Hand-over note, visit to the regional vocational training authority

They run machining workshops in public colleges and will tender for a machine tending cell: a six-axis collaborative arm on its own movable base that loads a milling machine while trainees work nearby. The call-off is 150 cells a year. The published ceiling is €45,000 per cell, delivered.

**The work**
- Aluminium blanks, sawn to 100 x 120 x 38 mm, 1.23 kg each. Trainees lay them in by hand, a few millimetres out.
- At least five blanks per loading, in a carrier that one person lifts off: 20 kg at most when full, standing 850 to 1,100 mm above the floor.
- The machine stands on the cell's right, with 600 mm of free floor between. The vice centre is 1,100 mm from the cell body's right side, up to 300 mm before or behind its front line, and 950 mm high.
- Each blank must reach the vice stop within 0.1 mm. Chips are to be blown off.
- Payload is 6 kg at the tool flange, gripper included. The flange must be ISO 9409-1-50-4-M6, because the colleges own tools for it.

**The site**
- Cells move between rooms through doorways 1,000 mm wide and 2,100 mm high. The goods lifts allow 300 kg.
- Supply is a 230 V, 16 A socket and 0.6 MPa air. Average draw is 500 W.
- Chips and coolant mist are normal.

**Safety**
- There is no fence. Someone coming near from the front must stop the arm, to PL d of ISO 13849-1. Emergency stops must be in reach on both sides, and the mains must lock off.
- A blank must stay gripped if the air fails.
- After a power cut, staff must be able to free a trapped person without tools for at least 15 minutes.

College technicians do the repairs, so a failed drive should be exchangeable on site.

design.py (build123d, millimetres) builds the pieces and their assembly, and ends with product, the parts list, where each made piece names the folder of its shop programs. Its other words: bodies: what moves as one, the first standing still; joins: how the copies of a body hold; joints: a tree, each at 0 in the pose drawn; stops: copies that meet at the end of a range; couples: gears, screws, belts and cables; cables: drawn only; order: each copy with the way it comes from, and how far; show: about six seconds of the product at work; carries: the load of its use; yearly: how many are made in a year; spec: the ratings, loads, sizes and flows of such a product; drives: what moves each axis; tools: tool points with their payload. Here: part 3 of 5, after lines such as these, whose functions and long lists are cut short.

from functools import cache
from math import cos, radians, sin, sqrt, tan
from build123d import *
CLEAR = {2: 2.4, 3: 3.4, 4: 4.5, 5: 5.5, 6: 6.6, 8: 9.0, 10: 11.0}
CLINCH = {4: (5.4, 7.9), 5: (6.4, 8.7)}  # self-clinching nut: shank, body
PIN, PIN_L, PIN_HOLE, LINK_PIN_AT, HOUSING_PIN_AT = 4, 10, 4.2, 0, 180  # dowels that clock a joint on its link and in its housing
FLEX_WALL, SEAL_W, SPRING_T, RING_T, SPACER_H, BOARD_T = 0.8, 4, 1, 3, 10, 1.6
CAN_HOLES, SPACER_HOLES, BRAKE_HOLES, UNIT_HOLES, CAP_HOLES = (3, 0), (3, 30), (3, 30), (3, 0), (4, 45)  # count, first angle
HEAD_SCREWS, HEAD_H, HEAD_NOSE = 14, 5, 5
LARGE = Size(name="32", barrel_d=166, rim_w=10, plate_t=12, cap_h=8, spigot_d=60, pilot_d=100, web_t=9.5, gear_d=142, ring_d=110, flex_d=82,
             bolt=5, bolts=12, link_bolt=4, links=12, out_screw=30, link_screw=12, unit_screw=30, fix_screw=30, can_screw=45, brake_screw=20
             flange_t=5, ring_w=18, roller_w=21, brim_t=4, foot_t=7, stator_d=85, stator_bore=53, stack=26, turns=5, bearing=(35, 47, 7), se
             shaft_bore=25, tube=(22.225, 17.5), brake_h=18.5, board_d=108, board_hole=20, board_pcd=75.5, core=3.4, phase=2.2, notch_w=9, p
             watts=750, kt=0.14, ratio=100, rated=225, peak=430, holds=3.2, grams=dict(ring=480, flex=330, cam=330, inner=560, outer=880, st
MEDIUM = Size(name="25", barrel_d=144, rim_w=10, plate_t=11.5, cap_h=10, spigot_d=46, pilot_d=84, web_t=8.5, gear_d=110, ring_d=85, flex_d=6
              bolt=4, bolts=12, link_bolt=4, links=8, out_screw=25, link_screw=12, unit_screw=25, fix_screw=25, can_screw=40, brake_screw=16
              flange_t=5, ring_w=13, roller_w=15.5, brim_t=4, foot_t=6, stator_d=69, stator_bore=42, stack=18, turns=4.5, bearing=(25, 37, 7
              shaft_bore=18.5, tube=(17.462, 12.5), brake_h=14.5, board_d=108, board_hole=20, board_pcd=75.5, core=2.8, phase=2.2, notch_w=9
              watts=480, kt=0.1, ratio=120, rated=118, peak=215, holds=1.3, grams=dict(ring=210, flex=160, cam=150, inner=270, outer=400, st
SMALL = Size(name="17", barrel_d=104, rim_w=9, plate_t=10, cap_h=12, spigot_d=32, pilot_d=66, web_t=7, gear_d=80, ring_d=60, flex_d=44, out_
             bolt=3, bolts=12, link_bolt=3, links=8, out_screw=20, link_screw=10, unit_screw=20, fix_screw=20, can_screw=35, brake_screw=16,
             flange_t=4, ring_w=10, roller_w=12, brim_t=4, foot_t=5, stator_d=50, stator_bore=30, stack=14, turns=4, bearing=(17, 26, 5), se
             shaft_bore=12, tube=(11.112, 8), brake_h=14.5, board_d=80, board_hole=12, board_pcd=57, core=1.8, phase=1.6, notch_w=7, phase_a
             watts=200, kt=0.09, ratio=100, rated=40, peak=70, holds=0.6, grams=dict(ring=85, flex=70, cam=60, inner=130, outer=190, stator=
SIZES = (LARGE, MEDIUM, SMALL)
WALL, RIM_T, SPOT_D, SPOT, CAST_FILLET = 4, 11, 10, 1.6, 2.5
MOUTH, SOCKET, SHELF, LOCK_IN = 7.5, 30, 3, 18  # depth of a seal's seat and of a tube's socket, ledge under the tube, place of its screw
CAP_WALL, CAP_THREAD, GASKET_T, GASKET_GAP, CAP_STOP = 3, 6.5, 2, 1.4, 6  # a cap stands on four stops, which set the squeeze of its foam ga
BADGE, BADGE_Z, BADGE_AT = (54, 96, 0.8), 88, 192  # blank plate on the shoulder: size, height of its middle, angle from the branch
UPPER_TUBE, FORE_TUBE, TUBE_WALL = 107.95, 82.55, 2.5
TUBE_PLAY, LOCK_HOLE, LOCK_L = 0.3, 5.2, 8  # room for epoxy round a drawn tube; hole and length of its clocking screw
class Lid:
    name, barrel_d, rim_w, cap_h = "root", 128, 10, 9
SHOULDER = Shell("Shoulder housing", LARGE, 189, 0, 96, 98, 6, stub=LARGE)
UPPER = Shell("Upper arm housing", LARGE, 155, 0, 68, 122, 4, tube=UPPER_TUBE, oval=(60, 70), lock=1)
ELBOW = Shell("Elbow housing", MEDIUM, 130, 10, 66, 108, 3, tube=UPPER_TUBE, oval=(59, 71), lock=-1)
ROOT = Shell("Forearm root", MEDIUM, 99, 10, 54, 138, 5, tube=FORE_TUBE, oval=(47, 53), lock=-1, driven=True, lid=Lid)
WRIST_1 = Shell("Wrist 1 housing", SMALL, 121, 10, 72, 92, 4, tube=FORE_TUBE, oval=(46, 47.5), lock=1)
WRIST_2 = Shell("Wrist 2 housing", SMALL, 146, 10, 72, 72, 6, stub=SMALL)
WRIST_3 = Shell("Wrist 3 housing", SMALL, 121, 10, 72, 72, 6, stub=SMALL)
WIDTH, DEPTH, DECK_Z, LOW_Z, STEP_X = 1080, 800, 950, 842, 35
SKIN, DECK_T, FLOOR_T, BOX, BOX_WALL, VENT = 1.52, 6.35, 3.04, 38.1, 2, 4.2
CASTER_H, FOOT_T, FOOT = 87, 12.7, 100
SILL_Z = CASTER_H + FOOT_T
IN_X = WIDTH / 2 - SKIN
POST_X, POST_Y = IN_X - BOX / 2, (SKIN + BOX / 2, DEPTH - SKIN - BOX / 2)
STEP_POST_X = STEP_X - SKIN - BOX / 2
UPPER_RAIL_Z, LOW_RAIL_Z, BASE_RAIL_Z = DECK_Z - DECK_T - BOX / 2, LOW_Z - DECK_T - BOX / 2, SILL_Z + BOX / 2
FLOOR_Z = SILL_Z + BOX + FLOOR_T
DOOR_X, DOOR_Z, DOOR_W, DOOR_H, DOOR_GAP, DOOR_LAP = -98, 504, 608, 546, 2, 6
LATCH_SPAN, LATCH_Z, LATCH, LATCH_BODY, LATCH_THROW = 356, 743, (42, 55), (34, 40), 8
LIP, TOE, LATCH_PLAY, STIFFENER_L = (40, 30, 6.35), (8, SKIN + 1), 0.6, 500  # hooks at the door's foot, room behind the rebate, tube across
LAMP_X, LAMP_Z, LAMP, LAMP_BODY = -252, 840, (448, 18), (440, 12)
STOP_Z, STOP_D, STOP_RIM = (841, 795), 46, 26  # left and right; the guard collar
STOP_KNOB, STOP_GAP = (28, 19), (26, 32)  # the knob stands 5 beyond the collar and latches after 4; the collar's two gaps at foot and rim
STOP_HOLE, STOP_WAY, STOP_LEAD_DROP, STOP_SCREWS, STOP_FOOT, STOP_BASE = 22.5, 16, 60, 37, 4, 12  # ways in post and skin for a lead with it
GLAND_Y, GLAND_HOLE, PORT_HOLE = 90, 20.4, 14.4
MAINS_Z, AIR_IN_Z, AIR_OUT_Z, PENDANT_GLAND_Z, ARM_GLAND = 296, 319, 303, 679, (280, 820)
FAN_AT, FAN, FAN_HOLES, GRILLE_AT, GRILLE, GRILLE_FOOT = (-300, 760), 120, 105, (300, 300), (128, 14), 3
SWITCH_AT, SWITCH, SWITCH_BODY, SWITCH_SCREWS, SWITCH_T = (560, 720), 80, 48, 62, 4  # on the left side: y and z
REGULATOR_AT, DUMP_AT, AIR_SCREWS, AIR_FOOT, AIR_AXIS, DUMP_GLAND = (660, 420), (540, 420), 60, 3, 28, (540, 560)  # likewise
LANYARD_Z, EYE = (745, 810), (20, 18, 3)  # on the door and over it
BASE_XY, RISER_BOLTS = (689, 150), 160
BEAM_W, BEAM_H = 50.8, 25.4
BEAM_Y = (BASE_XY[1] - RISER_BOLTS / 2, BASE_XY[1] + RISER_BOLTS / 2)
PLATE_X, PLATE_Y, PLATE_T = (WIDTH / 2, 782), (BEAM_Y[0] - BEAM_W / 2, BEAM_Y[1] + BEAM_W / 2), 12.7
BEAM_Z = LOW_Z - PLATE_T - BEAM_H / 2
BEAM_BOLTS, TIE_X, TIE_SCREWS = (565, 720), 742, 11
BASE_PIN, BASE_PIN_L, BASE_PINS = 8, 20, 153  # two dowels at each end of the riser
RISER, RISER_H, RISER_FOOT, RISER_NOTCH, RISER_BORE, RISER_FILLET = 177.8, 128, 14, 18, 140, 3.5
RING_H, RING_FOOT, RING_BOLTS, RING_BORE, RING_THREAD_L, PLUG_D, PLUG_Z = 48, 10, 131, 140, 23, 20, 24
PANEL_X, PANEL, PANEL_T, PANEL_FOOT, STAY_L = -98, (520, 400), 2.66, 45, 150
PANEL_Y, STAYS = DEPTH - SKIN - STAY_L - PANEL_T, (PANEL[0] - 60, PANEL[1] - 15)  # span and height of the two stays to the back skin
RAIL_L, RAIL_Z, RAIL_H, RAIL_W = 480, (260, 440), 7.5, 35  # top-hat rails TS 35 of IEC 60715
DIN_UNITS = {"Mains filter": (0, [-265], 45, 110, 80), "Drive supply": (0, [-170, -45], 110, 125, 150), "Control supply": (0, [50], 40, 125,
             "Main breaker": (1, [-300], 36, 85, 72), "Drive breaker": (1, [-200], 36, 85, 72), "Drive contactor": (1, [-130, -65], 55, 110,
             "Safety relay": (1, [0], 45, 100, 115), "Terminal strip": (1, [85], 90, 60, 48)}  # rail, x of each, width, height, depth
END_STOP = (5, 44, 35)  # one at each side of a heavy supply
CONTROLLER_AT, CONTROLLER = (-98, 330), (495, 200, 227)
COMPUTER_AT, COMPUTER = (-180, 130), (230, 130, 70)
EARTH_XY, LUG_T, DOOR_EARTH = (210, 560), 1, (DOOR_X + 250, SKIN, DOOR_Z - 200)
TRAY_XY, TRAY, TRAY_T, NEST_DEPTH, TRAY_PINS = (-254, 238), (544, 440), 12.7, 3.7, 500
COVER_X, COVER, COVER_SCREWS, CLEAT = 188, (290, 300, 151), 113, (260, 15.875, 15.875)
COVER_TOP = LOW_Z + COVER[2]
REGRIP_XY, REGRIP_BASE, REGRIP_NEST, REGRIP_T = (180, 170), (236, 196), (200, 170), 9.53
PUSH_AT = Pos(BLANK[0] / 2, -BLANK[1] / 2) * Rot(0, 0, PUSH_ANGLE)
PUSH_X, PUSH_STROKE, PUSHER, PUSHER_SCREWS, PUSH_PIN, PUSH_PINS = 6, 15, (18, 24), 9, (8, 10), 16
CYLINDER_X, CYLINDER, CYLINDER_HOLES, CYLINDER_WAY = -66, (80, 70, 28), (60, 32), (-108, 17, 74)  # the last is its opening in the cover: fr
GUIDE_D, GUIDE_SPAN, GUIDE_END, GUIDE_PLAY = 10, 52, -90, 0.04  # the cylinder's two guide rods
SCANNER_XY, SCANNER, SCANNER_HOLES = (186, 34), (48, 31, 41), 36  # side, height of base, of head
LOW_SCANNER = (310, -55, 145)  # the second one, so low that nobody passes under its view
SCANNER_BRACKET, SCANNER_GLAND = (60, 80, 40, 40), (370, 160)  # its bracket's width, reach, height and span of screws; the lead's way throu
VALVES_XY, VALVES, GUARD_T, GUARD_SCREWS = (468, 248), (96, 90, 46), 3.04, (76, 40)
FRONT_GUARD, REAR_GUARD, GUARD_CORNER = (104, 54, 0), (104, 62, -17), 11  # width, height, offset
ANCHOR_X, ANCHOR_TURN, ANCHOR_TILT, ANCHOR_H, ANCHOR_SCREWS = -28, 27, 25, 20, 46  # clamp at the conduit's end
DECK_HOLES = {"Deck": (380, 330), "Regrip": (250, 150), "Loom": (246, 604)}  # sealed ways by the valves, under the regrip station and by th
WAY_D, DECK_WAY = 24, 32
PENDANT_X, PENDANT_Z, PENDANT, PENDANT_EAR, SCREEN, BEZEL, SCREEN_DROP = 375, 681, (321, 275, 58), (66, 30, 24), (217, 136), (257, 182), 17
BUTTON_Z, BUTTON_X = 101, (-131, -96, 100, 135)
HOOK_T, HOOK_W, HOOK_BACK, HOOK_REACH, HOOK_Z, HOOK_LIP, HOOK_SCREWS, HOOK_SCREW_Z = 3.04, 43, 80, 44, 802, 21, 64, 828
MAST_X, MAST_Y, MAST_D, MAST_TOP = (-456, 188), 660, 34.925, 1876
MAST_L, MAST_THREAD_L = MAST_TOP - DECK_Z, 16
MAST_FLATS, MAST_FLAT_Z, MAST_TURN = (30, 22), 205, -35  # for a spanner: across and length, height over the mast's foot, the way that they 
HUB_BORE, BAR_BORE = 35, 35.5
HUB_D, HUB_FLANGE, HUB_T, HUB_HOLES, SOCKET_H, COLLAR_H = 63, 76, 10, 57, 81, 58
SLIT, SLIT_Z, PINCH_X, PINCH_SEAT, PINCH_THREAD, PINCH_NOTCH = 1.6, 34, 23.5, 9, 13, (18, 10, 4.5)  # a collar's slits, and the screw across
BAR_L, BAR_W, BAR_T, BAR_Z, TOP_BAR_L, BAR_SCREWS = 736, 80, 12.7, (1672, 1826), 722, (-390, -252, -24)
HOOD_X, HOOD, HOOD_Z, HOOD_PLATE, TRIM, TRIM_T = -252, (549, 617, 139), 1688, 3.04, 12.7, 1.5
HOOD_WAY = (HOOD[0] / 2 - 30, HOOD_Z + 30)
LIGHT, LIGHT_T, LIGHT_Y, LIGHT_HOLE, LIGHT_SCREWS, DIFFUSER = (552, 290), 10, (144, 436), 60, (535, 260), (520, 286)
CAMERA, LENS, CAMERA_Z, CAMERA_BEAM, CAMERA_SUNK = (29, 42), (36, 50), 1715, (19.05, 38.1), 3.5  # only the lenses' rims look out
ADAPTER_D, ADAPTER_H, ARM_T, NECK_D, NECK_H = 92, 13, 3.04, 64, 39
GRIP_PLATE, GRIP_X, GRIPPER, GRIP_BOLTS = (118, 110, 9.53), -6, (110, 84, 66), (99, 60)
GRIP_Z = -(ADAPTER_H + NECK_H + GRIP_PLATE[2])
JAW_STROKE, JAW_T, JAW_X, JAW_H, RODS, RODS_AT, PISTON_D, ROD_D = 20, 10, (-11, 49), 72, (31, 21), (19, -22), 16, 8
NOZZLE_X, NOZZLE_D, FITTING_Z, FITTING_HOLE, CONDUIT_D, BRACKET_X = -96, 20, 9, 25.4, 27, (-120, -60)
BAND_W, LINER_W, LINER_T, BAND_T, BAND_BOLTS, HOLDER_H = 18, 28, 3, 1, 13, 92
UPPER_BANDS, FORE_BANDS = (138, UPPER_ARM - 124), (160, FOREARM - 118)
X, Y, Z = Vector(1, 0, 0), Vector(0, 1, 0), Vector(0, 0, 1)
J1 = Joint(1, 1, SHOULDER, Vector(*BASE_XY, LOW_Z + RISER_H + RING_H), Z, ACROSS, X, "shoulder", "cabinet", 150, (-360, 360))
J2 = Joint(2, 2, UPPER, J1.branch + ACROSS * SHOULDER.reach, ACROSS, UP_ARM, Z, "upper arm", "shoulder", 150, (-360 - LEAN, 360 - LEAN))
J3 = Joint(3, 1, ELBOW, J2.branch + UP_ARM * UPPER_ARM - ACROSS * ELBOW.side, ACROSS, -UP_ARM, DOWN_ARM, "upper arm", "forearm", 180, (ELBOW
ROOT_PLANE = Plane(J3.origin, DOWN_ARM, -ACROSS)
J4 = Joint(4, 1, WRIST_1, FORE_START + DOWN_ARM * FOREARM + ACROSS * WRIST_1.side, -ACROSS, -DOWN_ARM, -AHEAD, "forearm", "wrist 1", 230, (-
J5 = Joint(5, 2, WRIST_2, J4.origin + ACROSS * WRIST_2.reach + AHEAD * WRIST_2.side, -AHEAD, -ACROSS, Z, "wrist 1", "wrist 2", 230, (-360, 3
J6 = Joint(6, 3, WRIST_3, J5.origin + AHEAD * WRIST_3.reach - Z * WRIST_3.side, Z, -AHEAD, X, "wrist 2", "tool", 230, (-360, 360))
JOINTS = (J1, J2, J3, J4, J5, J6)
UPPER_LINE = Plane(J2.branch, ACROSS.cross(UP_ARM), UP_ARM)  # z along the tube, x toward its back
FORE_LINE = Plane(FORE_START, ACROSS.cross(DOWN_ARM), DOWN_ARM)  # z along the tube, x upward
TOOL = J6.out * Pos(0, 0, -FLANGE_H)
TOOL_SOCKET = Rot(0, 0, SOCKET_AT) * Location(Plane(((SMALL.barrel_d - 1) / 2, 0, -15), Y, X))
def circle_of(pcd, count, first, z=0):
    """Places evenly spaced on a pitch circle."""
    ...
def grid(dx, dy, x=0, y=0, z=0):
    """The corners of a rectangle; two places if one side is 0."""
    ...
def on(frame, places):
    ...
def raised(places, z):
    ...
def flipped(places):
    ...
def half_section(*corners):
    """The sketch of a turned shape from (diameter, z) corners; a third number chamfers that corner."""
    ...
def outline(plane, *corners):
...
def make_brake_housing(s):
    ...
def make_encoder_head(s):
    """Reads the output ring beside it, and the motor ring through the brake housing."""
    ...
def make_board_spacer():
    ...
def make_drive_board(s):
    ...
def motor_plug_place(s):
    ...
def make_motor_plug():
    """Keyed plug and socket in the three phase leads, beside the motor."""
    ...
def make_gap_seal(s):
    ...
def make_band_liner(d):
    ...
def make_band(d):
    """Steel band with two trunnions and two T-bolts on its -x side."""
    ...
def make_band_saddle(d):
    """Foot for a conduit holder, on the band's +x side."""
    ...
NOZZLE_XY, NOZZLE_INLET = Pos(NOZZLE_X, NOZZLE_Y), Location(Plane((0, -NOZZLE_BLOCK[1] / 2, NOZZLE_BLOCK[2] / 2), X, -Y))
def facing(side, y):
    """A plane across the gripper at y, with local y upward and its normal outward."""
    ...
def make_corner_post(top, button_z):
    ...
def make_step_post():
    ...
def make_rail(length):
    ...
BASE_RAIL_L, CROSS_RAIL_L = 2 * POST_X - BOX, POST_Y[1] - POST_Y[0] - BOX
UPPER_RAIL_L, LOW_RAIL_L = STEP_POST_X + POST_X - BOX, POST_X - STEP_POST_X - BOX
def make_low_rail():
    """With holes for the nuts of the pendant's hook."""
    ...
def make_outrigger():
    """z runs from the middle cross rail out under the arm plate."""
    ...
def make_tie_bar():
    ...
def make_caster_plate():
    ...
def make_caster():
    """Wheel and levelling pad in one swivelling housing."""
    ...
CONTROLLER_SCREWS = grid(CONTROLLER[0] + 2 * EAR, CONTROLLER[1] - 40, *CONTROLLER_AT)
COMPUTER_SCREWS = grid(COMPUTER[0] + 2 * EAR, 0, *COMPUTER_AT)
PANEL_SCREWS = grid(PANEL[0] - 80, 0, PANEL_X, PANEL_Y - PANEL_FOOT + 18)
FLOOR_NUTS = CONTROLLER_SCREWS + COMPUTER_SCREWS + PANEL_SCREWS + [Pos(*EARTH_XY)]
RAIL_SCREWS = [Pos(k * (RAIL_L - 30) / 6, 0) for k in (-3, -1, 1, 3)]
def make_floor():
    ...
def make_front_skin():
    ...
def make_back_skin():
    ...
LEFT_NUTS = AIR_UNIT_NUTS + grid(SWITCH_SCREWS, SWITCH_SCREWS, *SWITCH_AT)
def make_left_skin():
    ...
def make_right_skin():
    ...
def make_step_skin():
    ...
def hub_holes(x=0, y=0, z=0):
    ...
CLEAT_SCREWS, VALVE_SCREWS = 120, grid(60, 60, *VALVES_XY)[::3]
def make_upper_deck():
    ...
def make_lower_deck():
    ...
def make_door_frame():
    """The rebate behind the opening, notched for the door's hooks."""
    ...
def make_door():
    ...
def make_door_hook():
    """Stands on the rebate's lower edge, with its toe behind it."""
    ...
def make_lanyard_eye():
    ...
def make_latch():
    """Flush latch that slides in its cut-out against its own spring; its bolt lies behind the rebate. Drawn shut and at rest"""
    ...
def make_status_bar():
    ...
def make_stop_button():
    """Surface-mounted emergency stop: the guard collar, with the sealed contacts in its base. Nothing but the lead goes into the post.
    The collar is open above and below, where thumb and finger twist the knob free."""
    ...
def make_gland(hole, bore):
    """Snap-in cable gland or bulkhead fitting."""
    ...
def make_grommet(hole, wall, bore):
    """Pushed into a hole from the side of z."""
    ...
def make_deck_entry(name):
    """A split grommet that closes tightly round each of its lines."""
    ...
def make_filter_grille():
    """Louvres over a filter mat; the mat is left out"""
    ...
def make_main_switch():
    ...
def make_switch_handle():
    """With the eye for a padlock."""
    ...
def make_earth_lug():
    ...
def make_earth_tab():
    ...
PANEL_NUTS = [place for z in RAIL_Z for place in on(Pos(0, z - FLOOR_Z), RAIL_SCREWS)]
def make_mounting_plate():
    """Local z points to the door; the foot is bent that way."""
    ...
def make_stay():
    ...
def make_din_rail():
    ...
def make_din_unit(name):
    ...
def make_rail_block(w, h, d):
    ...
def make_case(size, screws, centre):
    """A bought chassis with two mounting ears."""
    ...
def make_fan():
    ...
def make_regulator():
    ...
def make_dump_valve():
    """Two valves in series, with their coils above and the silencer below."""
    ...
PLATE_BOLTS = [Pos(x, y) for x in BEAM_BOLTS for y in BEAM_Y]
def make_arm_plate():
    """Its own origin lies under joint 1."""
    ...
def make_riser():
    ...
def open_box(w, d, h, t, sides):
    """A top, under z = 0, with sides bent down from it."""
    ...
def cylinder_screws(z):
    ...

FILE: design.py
@cache
def make_pusher_pin():
    """Its polyurethane sleeve gives, so both pins bear whatever the blank's size within its tolerance."""
    d, h = PUSH_PIN
    with BuildPart() as pin:
        revolve(half_section((0, -6), (4, -6, 0.5), (4, 0), (d, 0), (d, h, 1.5), (0, h)), Axis.Z)
        extrude(hexagon(level(h), 2.5), -3, mode=Mode.SUBTRACT)
    return pin.part


def cylinder_axis(x):
    return Plane((x, 0, -CYLINDER[2] / 2), Y, X)


def make_centring_cylinder():
    """The guide rods take the pusher's 4.3 N m: they are 64 deep in the body at least, so each bush bears 45 N and the piston rod no side load."""
    w, d, h = CYLINDER
    with BuildPart() as body:
        extrude(panel(Plane.XY, w, d, 3, [Pos(CYLINDER_X, 0)]), -h)
        extrude(disc(cylinder_axis(CYLINDER_X - PUSH_STROKE), 20), PUSH_STROKE + 8, mode=Mode.SUBTRACT)
        extrude(disc(cylinder_axis(CYLINDER_X), GUIDE_D + 0.2), w / 2, mode=Mode.SUBTRACT)
        extrude(disc(cylinder_axis(CYLINDER_X), GUIDE_D + GUIDE_PLAY, grid(GUIDE_SPAN, 0)), w / 2, both=True, mode=Mode.SUBTRACT)
        holes(cylinder_screws(0), CLEAR[4], h)
    return body.part


def make_centring_rod():
    """Piston, piston rod and both guide rods on their yoke."""
    with BuildPart() as rod:
        extrude(disc(cylinder_axis(CYLINDER_X), 19.9), 8)
        extrude(disc(cylinder_axis(CYLINDER_X), GUIDE_D), PUSH_X - CYLINDER_X)
        extrude(disc(cylinder_axis(GUIDE_END), GUIDE_D, grid(GUIDE_SPAN, 0)), PUSH_X - GUIDE_END)
        extrude(panel(level(-2), PUSHER[0], CYLINDER[1] - 2, 1, [Pos(PUSH_X, 0)]), -20)
        holes(grid(PUSHER_SCREWS, 0, PUSH_X, z=-2), 3, 8)
    return rod.part


def make_scanner_bracket():
    """Origin under its shelf, at the cabinet's face."""
    (w, reach, h, span), t = SCANNER_BRACKET, GUARD_T
    with BuildPart() as bracket:
        extrude(panel(Plane.XY, w, reach - 2 * t, places=[Pos(0, -t - reach / 2)]), t)
        flange(edge_at((0, -2 * t, 0), Y, Z), w, t, h, t)
        fillet(bracket.edges().filter_by(Axis.Z).group_by(Axis.Y)[0], 6)
        holes(grid(SCANNER_HOLES, 0, y=LOW_SCANNER[1], z=t), CLEAR[3], t)
        holes(on(Plane.XZ.offset(t), grid(span, 0, y=h - 10)), CLEAR[4], t)
    return bracket.part


def make_scanner_base():
    with BuildPart() as base:
        extrude(panel(Plane.XY, SCANNER[0], SCANNER[0], 4), SCANNER[1])
        extrude(panel(Plane.XZ.offset(SCANNER[0] / 2), 32, 10, 2, [Pos(0, 20)]), -1, mode=Mode.SUBTRACT)
        extrude(disc(Plane.XZ.offset(SCANNER[0] / 2), 8, [Pos(-9, 7)]), 1)
        holes(flipped(grid(SCANNER_HOLES, 0)), 3, 8)
    return base.part


def make_scanner_head():
    with BuildPart() as head:
        revolve(half_section((0, 0), (44, 0), (44, 5), (37, 7), (35, SCANNER[2], 1.5), (0, SCANNER[2])), Axis.Z)
    return head.part


# ================================================================ valves
def guard_screws(side, y):
    return on(facing(side, y), grid(GUARD_SCREWS[side > 0], 0, y=8))


ANCHOR_AT = Pos(ANCHOR_X, 0, VALVES[2]) * Rot(0, 0, ANCHOR_TURN)
ANCHOR_AXIS = Pos(0, 0, ANCHOR_H) * Rot(0, 90 - ANCHOR_TILT, 0)
ANCHOR_THREADS = on(ANCHOR_AT, grid(0, ANCHOR_SCREWS))


def make_conduit_anchor():
    """Its rib sits in a corrugation, so no pull reaches the hoses. Drawn shut"""
    with BuildPart() as anchor:
        extrude(panel(Plane.XY, 14, ANCHOR_SCREWS + 10, 3), 3)
        extrude(panel(Plane.XY, 12, 16), ANCHOR_H / 2)
        extrude(disc(Plane(ANCHOR_AXIS), CONDUIT_D + 7), 7, both=True)
        extrude(disc(Plane(ANCHOR_AXIS), CONDUIT_D + 0.5), 20, both=True, mode=Mode.SUBTRACT)
        holes(grid(0, ANCHOR_SCREWS, z=3), CLEAR[4], 3)
    return anchor.part


def make_valve_island():
    w, d, h = VALVES
    with BuildPart() as island:
        extrude(panel(Plane.XY, w, d, 2), h)
        extrude(panel(level(h), w, 1.5, places=[Pos(0, k * 18 + 9) for k in range(-2, 2)]), -4, mode=Mode.SUBTRACT)
        counterbored(on(Pos(-VALVES_XY[0], -VALVES_XY[1], h), VALVE_SCREWS), 5, 22, h)
        holes(guard_screws(-1, d / 2) + guard_screws(1, d / 2) + ANCHOR_THREADS, 4, 10)
    return island.part


@cache
def make_valve_elbow():
    with BuildPart() as elbow:
        extrude(disc(Plane.XY, 14), 34)
        extrude(disc(Plane((0, -8, 28), X, Y), 16), 40)
    return elbow.part


def make_guard(size, span):
    (w, h, x), c = size, GUARD_CORNER
    with BuildPart() as guard:
        extrude(outline(Plane.XY, (x - w / 2, 0), (x + w / 2, 0), (x + w / 2, h - c), (x + w / 2 - c, h), (x - w / 2 + c, h), (x - w / 2, h - c)), GUARD_T)
        holes(grid(span, 0, y=8, z=GUARD_T), CLEAR[4], GUARD_T)
        if size is REAR_GUARD:  # for a cable tie
            holes([Pos(x - w / 2 + 10, 18, GUARD_T)], 6, GUARD_T)
    return guard.part


# ================================================================ pendant; local y upward, z toward the operator
def make_pendant_hook():
    """Origin under its floor, at the cabinet's face."""
    t, h = HOOK_T, HOOK_SCREW_Z + 8 - HOOK_Z
    with BuildPart() as hook:
        extrude(panel(Plane.XY, HOOK_W, HOOK_REACH - 4 * t, places=[Pos(0, -HOOK_REACH / 2)]), t)
        flange(edge_at((0, -2 * t, 0), Y, Z), HOOK_W, t, h, t)
        flange(edge_at((0, 2 * t - HOOK_REACH, 0), -Y, Z), HOOK_W, t, HOOK_LIP, t)
        extrude(panel(Plane.XZ, HOOK_BACK, 16, 3, [Pos(0, h - 8)]), t)
        holes(on(Plane.XZ.offset(t), grid(HOOK_SCREWS, 0, y=h - 8)), CLEAR[4], t)
    return hook.part


def make_pendant_case():
    (w, h, t), (ear, slope, drop) = PENDANT, PENDANT_EAR
    x, y, floor = w / 2, h / 2, HOOK_Z + HOOK_T - PENDANT_Z
    with BuildPart() as case:
        with BuildSketch() as face:
            with BuildLine():
                Polyline((-x, -y), (x, -y), (x, y), (x - ear, y), (x - ear - slope, y - drop), (ear + slope - x, y - drop), (ear - x, y), (-x, y), close=True)
            make_face()
            fillet(face.vertices(), 30)
        extrude(amount=t)
        fillet(case.faces().sort_by(Axis.Z)[-1].edges(), 7)
        extrude(panel(Plane.XY, 100, 28, 4, [Pos(0, y - drop)]), HOOK_REACH + 2, mode=Mode.SUBTRACT)  # room for the fingers
        with BuildSketch(level(22)):  # carrying bail
            with BuildLine():
                bail = ThreePointArc((-84, y - drop - 2), (0, y), (84, y - drop - 2))
                Polyline(bail @ 1, (56, y - drop - 2), (26, floor), (-26, floor), (-56, y - drop - 2), bail @ 0)
            make_face()
        extrude(amount=14)
        with BuildSketch(level(10)):  # hand strap
            with BuildLine():
                strap = ThreePointArc((2 - x, 52), (-x - 30, -40), (2 - x, -124))
                inner = ThreePointArc((2 - x, 36), (-x - 8, -40), (2 - x, -108))
                Line(strap @ 0, inner @ 0)
                Line(strap @ 1, inner @ 1)
            make_face()
        extrude(amount=30)
        extrude(panel(level(t), *BEZEL, 6, [Pos(0, -SCREEN_DROP)]), -1.5, mode=Mode.SUBTRACT)
        extrude(panel(level(t), SCREEN[0] + 3, SCREEN[1] + 3, 2, [Pos(0, -SCREEN_DROP)]), -4, mode=Mode.SUBTRACT)
        extrude(disc(Plane((113, -y, 28), X, -Y), 21), 26)
    return case.part


def make_knob(d, h):
    with BuildPart() as knob:
        revolve(half_section((0, 0), (0.7 * d, 0), (0.7 * d, 0.4 * h), (d, 0.4 * h), (d, h, 0.25 * h), (0, h)), Axis.Z)
    return knob.part


def make_selector():
    with BuildPart() as selector:
        extrude(disc(Plane.XY, 26), 5)
        extrude(panel(level(5), 25, 6, 2, [Rot(0, 0, 45)]), 11)
    return selector.part


# ================================================================ vision head
@cache
def make_mast():
    with BuildPart() as mast:
        extrude(disc(Plane.XY, MAST_D), MAST_L)
        tapped([Pos(0, 0, MAST_L)], 8, MAST_THREAD_L)
        extrude(panel(level(MAST_FLAT_Z), 10, MAST_D, places=grid(MAST_FLATS[0] + 10, 0)), MAST_FLATS[1] / 2, both=True, mode=Mode.SUBTRACT)
    return mast.part


def set_screw_place(r):
    return Location(Plane((0, r, SOCKET_H - 20), X, Y))


def pinch_screw(y):
    return Location(Plane((PINCH_X, y, (SLIT_Z + COLLAR_H) / 2), X, Y))


def hub_body(height):
    extrude(panel(Plane.XY, HUB_FLANGE, HUB_FLANGE, 8), HUB_T)
    extrude(disc(level(HUB_T), HUB_D), height - HUB_T)
    holes([Pos(0, 0, height)], HUB_BORE, height)
    holes(hub_holes(z=HUB_T), CLEAR[6], HUB_T)


@cache
def make_mast_socket():
    with BuildPart() as socket:
        hub_body(SOCKET_H)
        holes([set_screw_place(HUB_D / 2)], 8, HUB_D / 2)
    return socket.part


@cache
def make_mast_collar():
    """Slit half way across and then to its end; a screw from behind draws it shut on the post."""
    with BuildPart() as collar:
        hub_body(COLLAR_H)
        extrude(panel(level(SLIT_Z), HUB_D, 2 * HUB_D, places=[Pos(HUB_D / 2, 0)]), SLIT / 2, both=True, mode=Mode.SUBTRACT)
        extrude(panel(level(SLIT_Z), HUB_D, SLIT, places=[Pos(HUB_D / 2, 0)]), COLLAR_H, mode=Mode.SUBTRACT)
        extrude(panel(Plane(pinch_screw(PINCH_SEAT)), *PINCH_NOTCH, [Pos((PINCH_NOTCH[0] - PINCH_NOTCH[1]) / 2, 0)]), HUB_D / 2, mode=Mode.SUBTRACT)
        holes([pinch_screw(PINCH_SEAT)], CLEAR[5], PINCH_SEAT)
        tapped([pinch_screw(0)], 5, PINCH_THREAD)
    return collar.part


def make_pedestal():
    height = DECK_Z - LOW_Z
    with BuildPart() as pedestal:
        extrude(panel(Plane.XY, 76.2, 76.2), height)
        tapped(hub_holes(z=height) + flipped(hub_holes()), 6, 12)
    return pedestal.part


MAST_MID, MAST_SPAN = sum(MAST_X) / 2, MAST_X[1] - MAST_X[0]
BAR_THREADS, BAR_THREAD_L = [Location(Plane((x - MAST_MID, -BAR_W / 2, BAR_T / 2), X, -Y)) for x in BAR_SCREWS], 12


@cache
def make_cross_bar():
    with BuildPart() as bar:
        extrude(panel(Plane.XY, BAR_L, BAR_W, 2), BAR_T)
        holes(grid(MAST_SPAN, 0, z=BAR_T), BAR_BORE, BAR_T)
        holes([place for k in (-1, 1) for place in hub_holes(k * MAST_SPAN / 2, z=BAR_T)], 6, BAR_T)
        tapped(BAR_THREADS, 5, BAR_THREAD_L)
    return bar.part


def make_top_bar():
    with BuildPart() as bar:
        extrude(panel(Plane.XY, TOP_BAR_L, BAR_W, 2), BAR_T)
        countersunk(grid(MAST_SPAN, 0, z=BAR_T), 8, BAR_T)
    return bar.part


def make_hood():
    w, d, h = HOOD
    with BuildPart() as hood:
        open_box(w, d, h, SKIN, (X, -X, -Y))
        extrude(panel(Plane.XY, w - 4 * SKIN, 2 * SKIN, places=[Pos(0, d / 2 - SKIN)]), -SKIN)
    return hood.part


def make_hood_back():
    z0, z1 = BAR_Z[0] - 2, BAR_Z[1] + BAR_T + 2
    with BuildPart() as back:
        extrude(panel(Plane.XY, HOOD[0], z1 - z0, 1, [Pos(0, (z0 + z1) / 2)]), HOOD_PLATE)
        holes([Pos(x - HOOD_X, z + BAR_T / 2, HOOD_PLATE) for x in BAR_SCREWS for z in BAR_Z], CLEAR[5], HOOD_PLATE)
        holes([Pos(*HOOD_WAY, HOOD_PLATE)], WAY_D, HOOD_PLATE)
    return back.part


HOOD_Y = MAST_Y - BAR_W / 2 - HOOD_PLATE - HOOD[1] / 2


def make_light_frame():
    centres = [Pos(0, y - HOOD_Y) for y in LIGHT_Y]
    with BuildPart() as frame:
        extrude(panel(Plane.XY, *HOOD[:2], 1), HOOD_PLATE)
        extrude(panel(Plane.XY, LIGHT[0] - 70, LIGHT[1] - 50, 12, centres), HOOD_PLATE, mode=Mode.SUBTRACT)
        holes([centre * place for centre in centres for place in grid(*LIGHT_SCREWS, z=HOOD_PLATE)], CLINCH[4][0], HOOD_PLATE)
    return frame.part


@cache
def make_corner_trim():
    with BuildPart() as trim:
        extrude(outline(Plane.XY, (0, 0), (TRIM, 0), (TRIM, TRIM_T), (TRIM_T, TRIM_T), (TRIM_T, TRIM), (0, TRIM)), HOOD[2] + HOOD_PLATE)
    return trim.part

@cache
def make_light_housing():
    with BuildPart() as housing:
        extrude(panel(Plane.XY, *LIGHT, 2), LIGHT_T)
        extrude(panel(Plane.XY, *DIFFUSER), 3, mode=Mode.SUBTRACT)
        holes([Pos(0, 0, LIGHT_T)], LIGHT_HOLE, LIGHT_T)
        holes(grid(*LIGHT_SCREWS, z=LIGHT_T), CLEAR[4], LIGHT_T)
    return housing.part


@cache
def make_diffuser():
    with BuildPart() as diffuser:
        extrude(panel(Plane.XY, *DIFFUSER), 3)
        holes([Pos(0, 0, 3)], LIGHT_HOLE, 3)
    return diffuser.part


def camera_screws(x, y=0):
    return [Location(Plane((x, y + dy, CAMERA[1] / 2), Y, X)) for dy in (-10, 10)]


@cache
def make_camera():
    """With its C-mount lens, which looks down through a light panel."""
    with BuildPart() as camera:
        extrude(panel(Plane.XY, CAMERA[0], CAMERA[0], 2), CAMERA[1])
        revolve(half_section((0, 0), (28, 0), (28, -8), (LENS[0], -12), (LENS[0], 12 - LENS[1], 1), (28, 12 - LENS[1]), (28, -LENS[1], 0.5), (24, -LENS[1]), (22, 3 - LENS[1]), (0, 3 - LENS[1])), Axis.Z)
        holes(camera_screws(CAMERA[0] / 2), 3, 6)
    return camera.part


def make_camera_beam():
    """Carries both cameras, from the hood's back plate to its front wall. Origin in the middle of the face that they lie on, at the height of their lens mounts."""
    w, h = CAMERA_BEAM
    with BuildPart() as beam:
        extrude(panel(Plane.XZ.offset(-HOOD[1] / 2), w, h, places=[Pos(w / 2, CAMERA[1] / 2)]), HOOD[1] - SKIN)
        counterbored([place for y in LIGHT_Y for place in camera_screws(w, y - HOOD_Y)], 3, CAMERA_SUNK, w)
    return beam.part


# ================================================================ places
def axes(s):
    return [j for j in JOINTS if j.size is s]


def in_case(s, part, places=(Pos(),)):
    """Copies in each joint of a size, clocked with its housing."""
    return [j.at * place * part for j in axes(s) for place in places]


def on_output(s, part, places=(Pos(),)):
    """Copies in each joint of a size, clocked with its output."""
    return [j.out * place * part for j in axes(s) for place in places]


def copies(part, places, frame=Pos()):
    return [place * part for place in on(frame, places)]


def shaft_bearings(s):
    return Pos(0, 0, s.z_front), Pos(0, 0, s.z_rear)


def along_x(x, y, z):
    return Location(Plane((x, y, z), Y, X))


def along_y(x, y, z):
    return Location(Plane((x, y, z), -X, Y))


def upright(x, y, z):
    """Facing the operator, with local y upward."""
    return Location(Plane((x, y, z), X, -Y))


def leftward(x, y, z):
    return Location(Plane((x, y, z), -Y, -X))


SHELLS = [(j.shell, j.at) for j in JOINTS] + [(ROOT, Location(ROOT_PLANE))]
RIMS = {s: [at * Location(shell.rim) for shell, at in SHELLS if shell.lid is s] for s in (*SIZES, Lid)}
LOCKS = [at * Location(shell.lock_at.offset(LOCK_L - TUBE_WALL - oval_wall(shell))) for shell, at in SHELLS if shell.tube]
UPPER_CLAMPS = [Location(UPPER_LINE) * Pos(0, 0, z) * Rot(0, 0, 25) for z in UPPER_BANDS]
FORE_CLAMPS = [Location(FORE_LINE) * Pos(0, 0, z) for z in FORE_BANDS]
HOLDERS = [clamp * Pos(HOLDER_H, 0) for clamp in FORE_CLAMPS]
LOOSE_HOLDER = Plane((863, 320, 1364), (0.68, 0, -0.73), (0.73, 0.2, 0.68))
GRIP, NOZZLE_AT = TOOL * Pos(0, 0, GRIP_Z), TOOL * NOZZLE_XY * Pos(0, 0, -ADAPTER_H - ARM_T)
FINGER_Y = GRIPPER[1] / 2 + JAW_STROKE + JAW_T
TRAY_AT, REGRIP_AT, COVER_AT = Pos(*TRAY_XY, DECK_Z), Pos(*REGRIP_XY, COVER_TOP), Pos(COVER_X, COVER[1] / 2, COVER_TOP)
VALVES_AT, RISER_AT, PANEL_AT, DOOR_AT = Pos(*VALVES_XY, LOW_Z), Pos(*BASE_XY, LOW_Z), upright(PANEL_X, PANEL_Y, FLOOR_Z), upright(DOOR_X, SKIN, DOOR_Z)
PENDANT_AT = upright(PENDANT_X, -1, PENDANT_Z)
BUTTONS = [PENDANT_AT * Pos(x, BUTTON_Z, PENDANT[2]) for x in BUTTON_X]
CASTERS = grid(2 * IN_X - FOOT, DEPTH - 2 * SKIN - FOOT, y=DEPTH / 2)
SOCKETS = [Pos(x, MAST_Y, DECK_Z) for x in MAST_X]
COLLARS = [Pos(x, MAST_Y, BAR_Z[0] + BAR_T) for x in MAST_X] + [Pos(x, MAST_Y, BAR_Z[1]) * Rot(0, 180, 0) for x in MAST_X]
LIGHTS = [Pos(HOOD_X, y, HOOD_Z - HOOD_PLATE - LIGHT_T) for y in LIGHT_Y]
CAMERAS = [Pos(HOOD_X, y, CAMERA_Z) for y in LIGHT_Y]
HOOD_BACK_Y = MAST_Y - BAR_W / 2
CROSS_RAILS = ((-POST_X, BASE_RAIL_Z), (POST_X, BASE_RAIL_Z), (-POST_X, UPPER_RAIL_Z), (STEP_POST_X, UPPER_RAIL_Z), (STEP_POST_X, LOW_RAIL_Z), (POST_X, BEAM_Z - BEAM_H / 2 - BOX / 2))


RAILS = [upright(PANEL_X, PANEL_Y, z) for z in RAIL_Z]
STOPS = (leftward(-WIDTH / 2, POST_Y[0], STOP_Z[0]), along_x(WIDTH / 2, POST_Y[0], STOP_Z[1]))
GRILLES = [along_y(x, DEPTH, z) for x, z in (FAN_AT, GRILLE_AT)]
SWITCH_PLACE, REGULATOR_PLACE, DUMP_PLACE = (leftward(-WIDTH / 2, *at) for at in (SWITCH_AT, REGULATOR_AT, DUMP_AT))
PUSH, BASE_AT = REGRIP_AT * PUSH_AT, RISER_AT * Pos(0, 0, RISER_H)
DUST_CAP = BASE_AT * upright(RISER / 2 + 15, -30, -24)
SCANNERS = (Pos(*SCANNER_XY, COVER_TOP), Pos(*LOW_SCANNER))


def din_places(name):
    rail, xs = DIN_UNITS[name][:2]
    return [upright(x, PANEL_Y, RAIL_Z[rail]) for x in xs]


def din_units(name):
    return copies(make_din_unit(name), din_places(name))


if __name__ == "__main__":
    assembly = Compound(children=[
        upright(0, SKIN, 0) * make_front_skin(),  # Front skin-1
        upright(0, DEPTH, 0) * make_back_skin(),  # Back skin-1
        along_x(-WIDTH / 2, 0, 0) * make_left_skin(),  # Left skin-1
        along_x(IN_X, 0, 0) * make_right_skin(),  # Right skin-1
        along_x(STEP_X - SKIN, 0, 0) * make_step_skin(),  # Step skin-1
        Pos(0, 0, DECK_Z) * make_upper_deck(),  # Upper deck-1
        Pos(0, 0, LOW_Z) * make_lower_deck(),  # Lower deck-1
        Pos(0, 0, FLOOR_Z - FLOOR_T) * make_floor(),  # Floor-1
        *copies(make_clinch_nut(5), flipped(raised(FLOOR_NUTS, FLOOR_Z - FLOOR_T))),  # Floor nut
        *[Pos(-POST_X, y, SILL_Z) * make_corner_post(DECK_Z, STOP_Z[0]) for y in POST_Y],  # Tall post
        *[Pos(POST_X, y, SILL_Z) * Rot(0, 0, 180) * make_corner_post(LOW_Z, STOP_Z[1]) for y in POST_Y],  # Short post
        *[Pos(STEP_POST_X, y, LOW_RAIL_Z - BOX / 2) * make_step_post() for y in POST_Y],  # Step post
        *[along_x(-BASE_RAIL_L / 2, y, BASE_RAIL_Z) * make_rail(BASE_RAIL_L) for y in POST_Y],  # Base rail
        *[along_x(-BASE_RAIL_L / 2, y, UPPER_RAIL_Z) * make_rail(UPPER_RAIL_L) for y in POST_Y],  # Upper rail
        *[along_x(STEP_X - SKIN, y, LOW_RAIL_Z) * make_low_rail() for y in POST_Y],  # Low rail
        *[along_y(x, SKIN + BOX, z) * make_rail(CROSS_RAIL_L) for x, z in CROSS_RAILS],  # Cross rail
        *[along_x(STEP_X - SKIN, y, BEAM_Z) * make_outrigger() for y in BEAM_Y],  # Outrigger
        along_y(TIE_X, BEAM_Y[0] + BEAM_W / 2, BEAM_Z) * make_tie_bar(),  # Tie bar-1
        *copies(make_cap_screw(5, 60), on(upright(TIE_X, PLATE_Y[0], BEAM_Z), grid(0, TIE_SCREWS)) + on(along_y(TIE_X, PLATE_Y[1], BEAM_Z), grid(0, TIE_SCREWS))),  # Tie screw
        *copies(make_caster_plate(), raised(CASTERS, CASTER_H)),  # Caster plate
        *copies(make_caster(), CASTERS),  # Caster
        DOOR_AT * Pos(0, 0, -SKIN) * make_door_frame(),  # Door frame-1
        DOOR_AT * make_door(),  # Door-1
        along_x(DOOR_X - STIFFENER_L / 2, SKIN + BOX / 2, DOOR_Z) * make_rail(STIFFENER_L),  # Door stiffener-1
        along_y(*DOOR_EARTH) * make_earth_tab(),  # Earth tab-1
        *copies(make_door_hook(), grid(LATCH_SPAN, 0, y=(DOOR_LAP - DOOR_H) / 2), DOOR_AT),  # Door hook
        *[along_y(DOOR_X, SKIN, z) * make_lanyard_eye() for z in LANYARD_Z],  # Lanyard eye
        *copies(make_latch(), grid(LATCH_SPAN, 0, y=LATCH_Z - DOOR_Z, z=SKIN), DOOR_AT),  # Door latch
        upright(LAMP_X, 0, LAMP_Z) * make_status_bar(),  # Status bar-1
        *copies(make_stop_button(), STOPS),  # Stop button
        *[stop * Pos(0, 0, STOP_BASE) * make_knob(*STOP_KNOB) for stop in STOPS],  # Stop knob
        *[stop * place * make_rivet_nut() for stop in STOPS for place in grid(0, STOP_SCREWS, z=-SKIN)],  # Stop nut
        *[stop * place * make_cap_screw(4, 16) for stop in STOPS for place in grid(0, STOP_SCREWS, z=STOP_FOOT)],  # Stop screw
        *copies(make_grommet(STOP_HOLE, BOX_WALL, 6), (along_x(BOX / 2 - POST_X, POST_Y[0], STOP_Z[0] - STOP_LEAD_DROP), leftward(POST_X - BOX / 2, POST_Y[0], STOP_Z[1] - STOP_LEAD_DROP))),  # Post grommet
        Pos(*DECK_HOLES["Deck"], LOW_Z) * make_deck_entry("Deck"),  # Deck grommet-1
        Pos(*DECK_HOLES["Regrip"], LOW_Z) * make_deck_entry("Regrip"),  # Regrip grommet-1
        Pos(*DECK_HOLES["Loom"], LOW_Z) * make_deck_entry("Loom"),  # Loom grommet-1
        leftward(-WIDTH / 2, GLAND_Y + 40, MAINS_Z) * make_gland(GLAND_HOLE, 10.1),  # Mains cord gland-1
        *copies(make_gland(GLAND_HOLE, 14.1), (along_x(WIDTH / 2, GLAND_Y, PENDANT_GLAND_Z), along_x(WIDTH / 2, *ARM_GLAND))),  # Cable gland
        *copies(make_gland(PORT_HOLE, 10.2), (leftward(-WIDTH / 2, GLAND_Y, AIR_IN_Z), along_x(WIDTH / 2, GLAND_Y, AIR_OUT_Z))),  # Air bulkhead
        *copies(make_gland(PORT_HOLE, 5.1), (leftward(-WIDTH / 2, *DUMP_GLAND), upright(SCANNER_GLAND[0], 0, SCANNER_GLAND[1]))),  # Lead gland
        *copies(make_clinch_nut(4), raised(LEFT_NUTS, SKIN), along_x(-WIDTH / 2, 0, 0)),  # Side nut
        SWITCH_PLACE * make_main_switch(),  # Main switch-1
        SWITCH_PLACE * Pos(0, 0, SWITCH_T) * make_switch_handle(),  # Main switch handle-1
        *copies(make_button_screw(4, 10), grid(SWITCH_SCREWS, SWITCH_SCREWS, z=SWITCH_T), SWITCH_PLACE),  # Switch screw
        REGULATOR_PLACE * make_regulator(),  # Filter regulator-1
        DUMP_PLACE * make_dump_valve(),  # Dump valve-1
        *[unit * place * make_button_screw(4, 8) for unit in (REGULATOR_PLACE, DUMP_PLACE) for place in grid(AIR_SCREWS, 0, z=AIR_FOOT)],  # Regulator screw

        PANEL_AT * make_mounting_plate(),  # Mounting plate-1
        *copies(make_din_rail(), RAILS),  # DIN rail
        *copies(make_clinch_nut(4), flipped(raised(PANEL_NUTS, -PANEL_T)), PANEL_AT),  # Plate nut
        *copies(make_stay(), grid(STAYS[0], 0, y=STAYS[1], z=-PANEL_T - STAY_L), PANEL_AT),  # Stay
        *copies(make_button_screw(6, 12), grid(STAYS[0], 0, y=STAYS[1]) + flipped(grid(STAYS[0], 0, y=STAYS[1], z=PANEL_Y - DEPTH)), PANEL_AT),  # Stay screw
        *[rail * place * make_button_screw(4, 6) for rail in RAILS for place in raised(RAIL_SCREWS, 1)],  # Rail screw
        *[unit * place * make_rail_block(*END_STOP) for unit in din_places("Drive supply") for place in grid(DIN_UNITS["Drive supply"][2] + END_STOP[0], 0)],  # End stop
        *din_units("Main breaker"),  # Main breaker
        *din_units("Mains filter"),  # Mains filter
        *din_units("Drive supply"),  # Drive supply
        *din_units("Control supply"),  # Control supply
        *din_units("Buffer battery"),  # Buffer battery
        *din_units("Drive breaker"),  # Drive breaker
        *din_units("Drive contactor"),  # Drive contactor
        *din_units("Safety relay"),  # Safety relay
        *din_units("Terminal strip"),  # Terminal strip
        Pos(*CONTROLLER_AT, FLOOR_Z) * make_case(CONTROLLER, CONTROLLER_SCREWS, CONTROLLER_AT),  # Controller-1
        Pos(*COMPUTER_AT, FLOOR_Z) * make_case(COMPUTER, COMPUTER_SCREWS, COMPUTER_AT),  # Vision computer-1
        *copies(make_button_screw(5, 8), raised(PANEL_SCREWS, FLOOR_Z + PANEL_T) + raised(CONTROLLER_SCREWS + COMPUTER_SCREWS, FLOOR_Z + 2)),  # Floor screw
        Pos(*EARTH_XY, FLOOR_Z) * make_plain_ring(10, 5.3, 0, LUG_T),  # Earth lock washer-1
        Pos(*EARTH_XY, FLOOR_Z + LUG_T) * make_earth_lug(),  # Earth lug-1
        Pos(*EARTH_XY, FLOOR_Z + 2 * LUG_T) * make_button_screw(5, 8),  # Earth screw-1
        upright(FAN_AT[0], DEPTH - SKIN, FAN_AT[1]) * make_fan(),  # Fan-1
        *copies(make_filter_grille(), GRILLES),  # Filter grille
        *copies(make_clinch_nut(4), flipped(grid(FAN_HOLES, FAN_HOLES, z=-SKIN)), GRILLES[1]),  # Grille nut
        *[grille * place * make_button_screw(4, 12) for grille in GRILLES for place in grid(FAN_HOLES, FAN_HOLES, z=GRILLE_FOOT)],  # Fan screw

        RISER_AT * make_arm_plate(),  # Arm plate-1
        *copies(make_sunk_screw(10, 25), raised(PLATE_BOLTS, LOW_Z)),  # Plate bolt
        RISER_AT * make_riser(),  # Riser-1
        *copies(make_dowel(BASE_PIN, BASE_PIN_L), base_pins(-BASE_PIN_L / 2) + base_pins(RISER_H - BASE_PIN_L / 2), RISER_AT),  # Base pin
        *copies(make_cap_screw(8, 40), grid(RISER_BOLTS, RISER_BOLTS, z=RISER_FOOT), RISER_AT),  # Riser bolt
        BASE_AT * make_base_ring(),  # Base ring-1
        *copies(make_plain_ring(20, 10.5, 0, 2), grid(RING_BOLTS, RING_BOLTS, z=RING_FOOT), BASE_AT),  # Base washer
        *copies(make_cap_screw(10, 30), grid(RING_BOLTS, RING_BOLTS, z=RING_FOOT + 2), BASE_AT),  # Base bolt
        BASE_AT * PLUG_PLACE * make_base_plug(),  # Base plug-1
        DUST_CAP * make_knob(28, 10),  # Dust cap-1

        J1.at * make_housing(SHOULDER),  # Shoulder housing-1
        J1.at * Rot(0, 0, BADGE_AT) * make_shoulder_plate(),  # Shoulder plate-1
        J2.at * make_housing(UPPER),  # Upper arm housing-1
        UPPER_LINE * Pos(0, 0, UPPER.reach - SOCKET) * make_upper_tube(),  # Upper arm tube-1
        J3.at * make_housing(ELBOW),  # Elbow housing-1
        ROOT_PLANE * make_housing(ROOT),  # Forearm root-1
        FORE_LINE * Pos(0, 0, ROOT.reach - SOCKET) * make_forearm_tube(),  # Forearm tube-1
        J4.at * make_housing(WRIST_1),  # Wrist 1 housing-1
        J5.at * make_housing(WRIST_2),  # Wrist 2 housing-1
        J6.at * make_housing(WRIST_3),  # Wrist 3 housing-1
        *copies(make_set_screw(5, LOCK_L), LOCKS),  # Tube screw
        J6.out * make_tool_flange(),  # Tool flange-1
        J6.out * TOOL_SOCKET * make_tool_socket(),  # Tool socket-1

        *on_output(LARGE, make_output_flange(LARGE)),  # Output flange 32
        *on_output(LARGE, make_cable_tube(LARGE)),  # Cable tube 32
        *on_output(LARGE, make_bore_seal(LARGE)),  # Bore seal 32
        *on_output(LARGE, make_rigid_ring(LARGE)),  # Rigid ring 32
        *on_output(LARGE, make_roller_inner(LARGE)),  # Output bearing inner 32
        *on_output(LARGE, make_cap_screw(LARGE.bolt, LARGE.out_screw), flipped(circle_of(LARGE.out_pcd, *LARGE.bolt_holes, LARGE.z_bolt))),  # Output screw 32
        *on_output(LARGE, make_cap_screw(LARGE.link_bolt, LARGE.link_screw), link_screws(LARGE, LARGE.flange_t)),  # Link screw 32
        *on_output(LARGE, make_inner_ring(*LARGE.tail), [Pos(0, 0, LARGE.z_tail)]),  # Tail bearing inner 32
        *on_output(LARGE, make_output_encoder_ring(LARGE)),  # Output encoder ring 32
        *in_case(LARGE, make_roller_outer(LARGE)),  # Output bearing outer 32
        *in_case(LARGE, make_flexspline(LARGE)),  # Flexspline 32
        *in_case(LARGE, make_wave_generator(LARGE)),  # Wave generator 32
        *in_case(LARGE, make_motor_housing(LARGE)),  # Motor housing 32
        *in_case(LARGE, make_cap_screw(3, LARGE.unit_screw), flipped(unit_screws(LARGE, LARGE.z_unit))),  # Reducer screw 32
        *in_case(LARGE, make_shaft_seal(LARGE)),  # Shaft seal 32
        *in_case(LARGE, make_stator(LARGE)),  # Stator 32
        *in_case(LARGE, make_rotor(LARGE)),  # Rotor 32
        *in_case(LARGE, make_motor_shaft(LARGE)),  # Motor shaft 32
        *in_case(LARGE, make_inner_ring(*LARGE.bearing), shaft_bearings(LARGE)),  # Shaft bearing inner 32
        *in_case(LARGE, make_outer_ring(*LARGE.bearing), shaft_bearings(LARGE)),  # Shaft bearing outer 32
        *in_case(LARGE, make_wave_spring(LARGE)),  # Wave spring 32
        *in_case(LARGE, make_end_shield(LARGE)),  # End shield 32
        *in_case(LARGE, make_snap_ring(LARGE)),  # Snap ring 32
        *in_case(LARGE, make_brake(LARGE)),  # Brake 32
        *in_case(LARGE, make_brake_disc(LARGE)),  # Brake disc 32
        *in_case(LARGE, make_cap_screw(3, LARGE.brake_screw), circle_of(LARGE.brake_pcd, *BRAKE_HOLES, LARGE.z_brake + LARGE.brake_h - 3.5)),  # Brake screw 32
        *in_case(LARGE, make_motor_encoder_ring(LARGE)),  # Motor encoder ring 32
        *in_case(LARGE, make_brake_housing(LARGE)),  # Brake housing 32
        *in_case(LARGE, make_outer_ring(*LARGE.tail), [Pos(0, 0, LARGE.z_tail)]),  # Tail bearing outer 32
        *in_case(LARGE, make_cap_screw(3, LARGE.can_screw), circle_of(LARGE.can_pcd, *CAN_HOLES, LARGE.z_top)),  # Motor screw 32
        *in_case(LARGE, make_encoder_head(LARGE), [head_place(LARGE)]),  # Encoder head 32
        *in_case(LARGE, make_gap_seal(LARGE)),  # Gap seal 32
        *in_case(LARGE, make_cap_screw(LARGE.bolt, LARGE.fix_screw), circle_of(LARGE.fix_pcd, *LARGE.bolt_holes, LARGE.z_web - SPOT)),  # Housing screw 32
        *copies(make_cap_gasket(LARGE), [rim * Pos(0, 0, (GASKET_GAP - GASKET_T) / 2) for rim in RIMS[LARGE]]),  # Cap gasket 32
        *copies(make_cap(LARGE), [rim * Pos(0, 0, GASKET_GAP) for rim in RIMS[LARGE]]),  # Cap 32

        *on_output(MEDIUM, make_output_flange(MEDIUM)),  # Output flange 25
        *on_output(MEDIUM, make_cable_tube(MEDIUM)),  # Cable tube 25
        *on_output(MEDIUM, make_bore_seal(MEDIUM)),  # Bore seal 25
        *on_output(MEDIUM, make_rigid_ring(MEDIUM)),  # Rigid ring 25
        *on_output(MEDIUM, make_roller_inner(MEDIUM)),  # Output bearing inner 25
        *on_output(MEDIUM, make_cap_screw(MEDIUM.bolt, MEDIUM.out_screw), flipped(circle_of(MEDIUM.out_pcd, *MEDIUM.bolt_holes, MEDIUM.z_bolt))),  # Output screw 25
        *on_output(MEDIUM, make_cap_screw(MEDIUM.link_bolt, MEDIUM.link_screw), link_screws(MEDIUM, MEDIUM.flange_t)),  # Link screw 25
        *on_output(MEDIUM, make_inner_ring(*MEDIUM.tail), [Pos(0, 0, MEDIUM.z_tail)]),  # Tail bearing inner 25
        *on_output(MEDIUM, make_output_encoder_ring(MEDIUM)),  # Output encoder ring 25
        *in_case(MEDIUM, make_roller_outer(MEDIUM)),  # Output bearing outer 25
        *in_case(MEDIUM, make_flexspline(MEDIUM)),  # Flexspline 25
        *in_case(MEDIUM, make_wave_generator(MEDIUM)),  # Wave generator 25
        *in_case(MEDIUM, make_motor_housing(MEDIUM)),  # Motor housing 25
        *in_case(MEDIUM, make_cap_screw(3, MEDIUM.unit_screw), flipped(unit_screws(MEDIUM, MEDIUM.z_unit))),  # Reducer screw 25
        *in_case(MEDIUM, make_shaft_seal(MEDIUM)),  # Shaft seal 25
        *in_case(MEDIUM, make_stator(MEDIUM)),  # Stator 25
        *in_case(MEDIUM, make_rotor(MEDIUM)),  # Rotor 25
        *in_case(MEDIUM, make_motor_shaft(MEDIUM)),  # Motor shaft 25
        *in_case(MEDIUM, make_inner_ring(*MEDIUM.bearing), shaft_bearings(MEDIUM)),  # Shaft bearing inner 25
        *in_case(MEDIUM, make_outer_ring(*MEDIUM.bearing), shaft_bearings(MEDIUM)),  # Shaft bearing outer 25
        *in_case(MEDIUM, make_wave_spring(MEDIUM)),  # Wave spring 25
        *in_case(MEDIUM, make_end_shield(MEDIUM)),  # End shield 25
        *in_case(MEDIUM, make_snap_ring(MEDIUM)),  # Snap ring 25
        *in_case(MEDIUM, make_brake(MEDIUM)),  # Brake 25
        *in_case(MEDIUM, make_brake_disc(MEDIUM)),  # Brake disc 25
        *in_case(MEDIUM, make_cap_screw(3, MEDIUM.brake_screw), circle_of(MEDIUM.brake_pcd, *BRAKE_HOLES, MEDIUM.z_brake + MEDIUM.brake_h - 3.5)),  # Brake screw 25
        *in_case(MEDIUM, make_motor_encoder_ring(MEDIUM)),  # Motor encoder ring 25
        *in_case(MEDIUM, make_brake_housing(MEDIUM)),  # Brake housing 25
        *in_case(MEDIUM, make_outer_ring(*MEDIUM.tail), [Pos(0, 0, MEDIUM.z_tail)]),  # Tail bearing outer 25
        *in_case(MEDIUM, make_cap_screw(3, MEDIUM.can_screw), circle_of(MEDIUM.can_pcd, *CAN_HOLES, MEDIUM.z_top)),  # Motor screw 25
        *in_case(MEDIUM, make_encoder_head(MEDIUM), [head_place(MEDIUM)]),  # Encoder head 25
        *in_case(MEDIUM, make_gap_seal(MEDIUM)),  # Gap seal 25
        *in_case(MEDIUM, make_cap_screw(MEDIUM.bolt, MEDIUM.fix_screw), circle_of(MEDIUM.fix_pcd, *MEDIUM.bolt_holes, MEDIUM.z_web - SPOT)),  # Housing screw 25
        *copies(make_cap_gasket(MEDIUM), [rim * Pos(0, 0, (GASKET_GAP - GASKET_T) / 2) for rim in RIMS[MEDIUM]]),  # Cap gasket 25
        *copies(make_cap(MEDIUM), [rim * Pos(0, 0, GASKET_GAP) for rim in RIMS[MEDIUM]]),  # Cap 25

        *on_output(SMALL, make_output_flange(SMALL)),  # Output flange 17
        *on_output(SMALL, make_cable_tube(SMALL)),  # Cable tube 17

        *on_output(SMALL, make_bore_seal(SMALL)),  # Bore seal 17
        *on_output(SMALL, make_rigid_ring(SMALL)),  # Rigid ring 17
        *on_output(SMALL, make_roller_inner(SMALL)),  # Output bearing inner 17
        *on_output(SMALL, make_cap_screw(SMALL.bolt, SMALL.out_screw), flipped(circle_of(SMALL.out_pcd, *SMALL.bolt_holes, SMALL.z_bolt))),  # Output screw 17
        *on_output(SMALL, make_cap_screw(SMALL.link_bolt, SMALL.link_screw), link_screws(SMALL, SMALL.flange_t)),  # Link screw 17
        *on_output(SMALL, make_inner_ring(*SMALL.tail), [Pos(0, 0, SMALL.z_tail)]),  # Tail bearing inner 17
        *on_output(SMALL, make_output_encoder_ring(SMALL)),  # Output encoder ring 17
        *in_case(SMALL, make_roller_outer(SMALL)),  # Output bearing outer 17
        *in_case(SMALL, make_flexspline(SMALL)),  # Flexspline 17
        *in_case(SMALL, make_wave_generator(SMALL)),  # Wave generator 17
        *in_case(SMALL, make_motor_housing(SMALL)),  # Motor housing 17
        *in_case(SMALL, make_cap_screw(3, SMALL.unit_screw), flipped(unit_screws(SMALL, SMALL.z_unit))),  # Reducer screw 17
        *in_case(SMALL, make_shaft_seal(SMALL)),  # Shaft seal 17
        *in_case(SMALL, make_stator(SMALL)),  # Stator 17
        *in_case(SMALL, make_rotor(SMALL)),  # Rotor 17
        *in_case(SMALL, make_motor_shaft(SMALL)),  # Motor shaft 17
        *in_case(SMALL, make_inner_ring(*SMALL.bearing), shaft_bearings(SMALL)),  # Shaft bearing inner 17
        *in_case(SMALL, make_outer_ring(*SMALL.bearing), shaft_bearings(SMALL)),  # Shaft bearing outer 17
        *in_case(SMALL, make_wave_spring(SMALL)),  # Wave spring 17
        *in_case(SMALL, make_end_shield(SMALL)),  # End shield 17
        *in_case(SMALL, make_snap_ring(SMALL)),  # Snap ring 17
        *in_case(SMALL, make_brake(SMALL)),  # Brake 17
        *in_case(SMALL, make_brake_disc(SMALL)),  # Brake disc 17
        *in_case(SMALL, make_cap_screw(3, SMALL.brake_screw), circle_of(SMALL.brake_pcd, *BRAKE_HOLES, SMALL.z_brake + SMALL.brake_h - 3.5)),  # Brake screw 17
        *in_case(SMALL, make_motor_encoder_ring(SMALL)),  # Motor encoder ring 17
        *in_case(SMALL, make_brake_housing(SMALL)),  # Brake housing 17
        *in_case(SMALL, make_outer_ring(*SMALL.tail), [Pos(0, 0, SMALL.z_tail)]),  # Tail bearing outer 17
        *in_case(SMALL, make_cap_screw(3, SMALL.can_screw), circle_of(SMALL.can_pcd, *CAN_HOLES, SMALL.z_top)),  # Motor screw 17
        *in_case(SMALL, make_encoder_head(SMALL), [head_place(SMALL)]),  # Encoder head 17
        *in_case(SMALL, make_gap_seal(SMALL)),  # Gap seal 17
        *in_case(SMALL, make_cap_screw(SMALL.bolt, SMALL.fix_screw), circle_of(SMALL.fix_pcd, *SMALL.bolt_holes, SMALL.z_web - SPOT)),  # Housing screw 17
        *copies(make_cap_gasket(SMALL), [rim * Pos(0, 0, (GASKET_GAP - GASKET_T) / 2) for rim in RIMS[SMALL]]),  # Cap gasket 17
        *copies(make_cap(SMALL), [rim * Pos(0, 0, GASKET_GAP) for rim in RIMS[SMALL]]),  # Cap 17
        RIMS[Lid][0] * Pos(0, 0, (GASKET_GAP - GASKET_T) / 2) * make_cap_gasket(Lid),  # Cap gasket root-1
        RIMS[Lid][0] * Pos(0, 0, GASKET_GAP) * make_cap(Lid),  # Cap root-1

        *[j.at * place * make_board_spacer() for j in JOINTS for place in circle_of(j.size.board_pcd, *SPACER_HOLES, j.size.z_top)],  # Board spacer
        *[j.at * Pos(0, 0, j.size.z_board) * make_drive_board(LARGE) for j in JOINTS[:3]],  # Large drive board
        *[j.at * Pos(0, 0, j.size.z_board) * make_drive_board(SMALL) for j in JOINTS[3:]],  # Small drive board
        *[j.at * place * make_button_screw(3, 6) for j in JOINTS for place in circle_of(j.size.board_pcd, *SPACER_HOLES, j.size.z_board + BOARD_T)],  # Board screw
        *[j.at * head_place(j.size) * place * make_cap_screw(2, 10) for j in JOINTS for place in grid(0, HEAD_SCREWS, z=HEAD_H)],  # Head screw
        *[j.out * place * make_dowel(PIN, PIN_L) for j in JOINTS for place in link_pin(j.size, j.size.flange_t - PIN_L)],  # Link pin
        *[j.at * place * make_dowel(PIN, PIN_L) for j in JOINTS for place in housing_pin(j.size, j.size.z_foot)],  # Housing pin
        *[j.at * motor_plug_place(j.size) * make_motor_plug() for j in JOINTS[:3]],  # Motor plug
        *[at * place * Pos(0, 0, GASKET_GAP + CAP_WALL + 0.5) * make_button_screw(3, 10) for shell, at in SHELLS for place in cap_places(shell)],  # Cap screw

        *copies(make_band_liner(UPPER_TUBE), UPPER_CLAMPS),  # Upper band liner
        *copies(make_band(UPPER_TUBE), UPPER_CLAMPS),  # Upper band
        UPPER_CLAMPS[1] * make_band_saddle(UPPER_TUBE),  # Upper band saddle-1
        *copies(make_band_liner(FORE_TUBE), FORE_CLAMPS),  # Forearm band liner
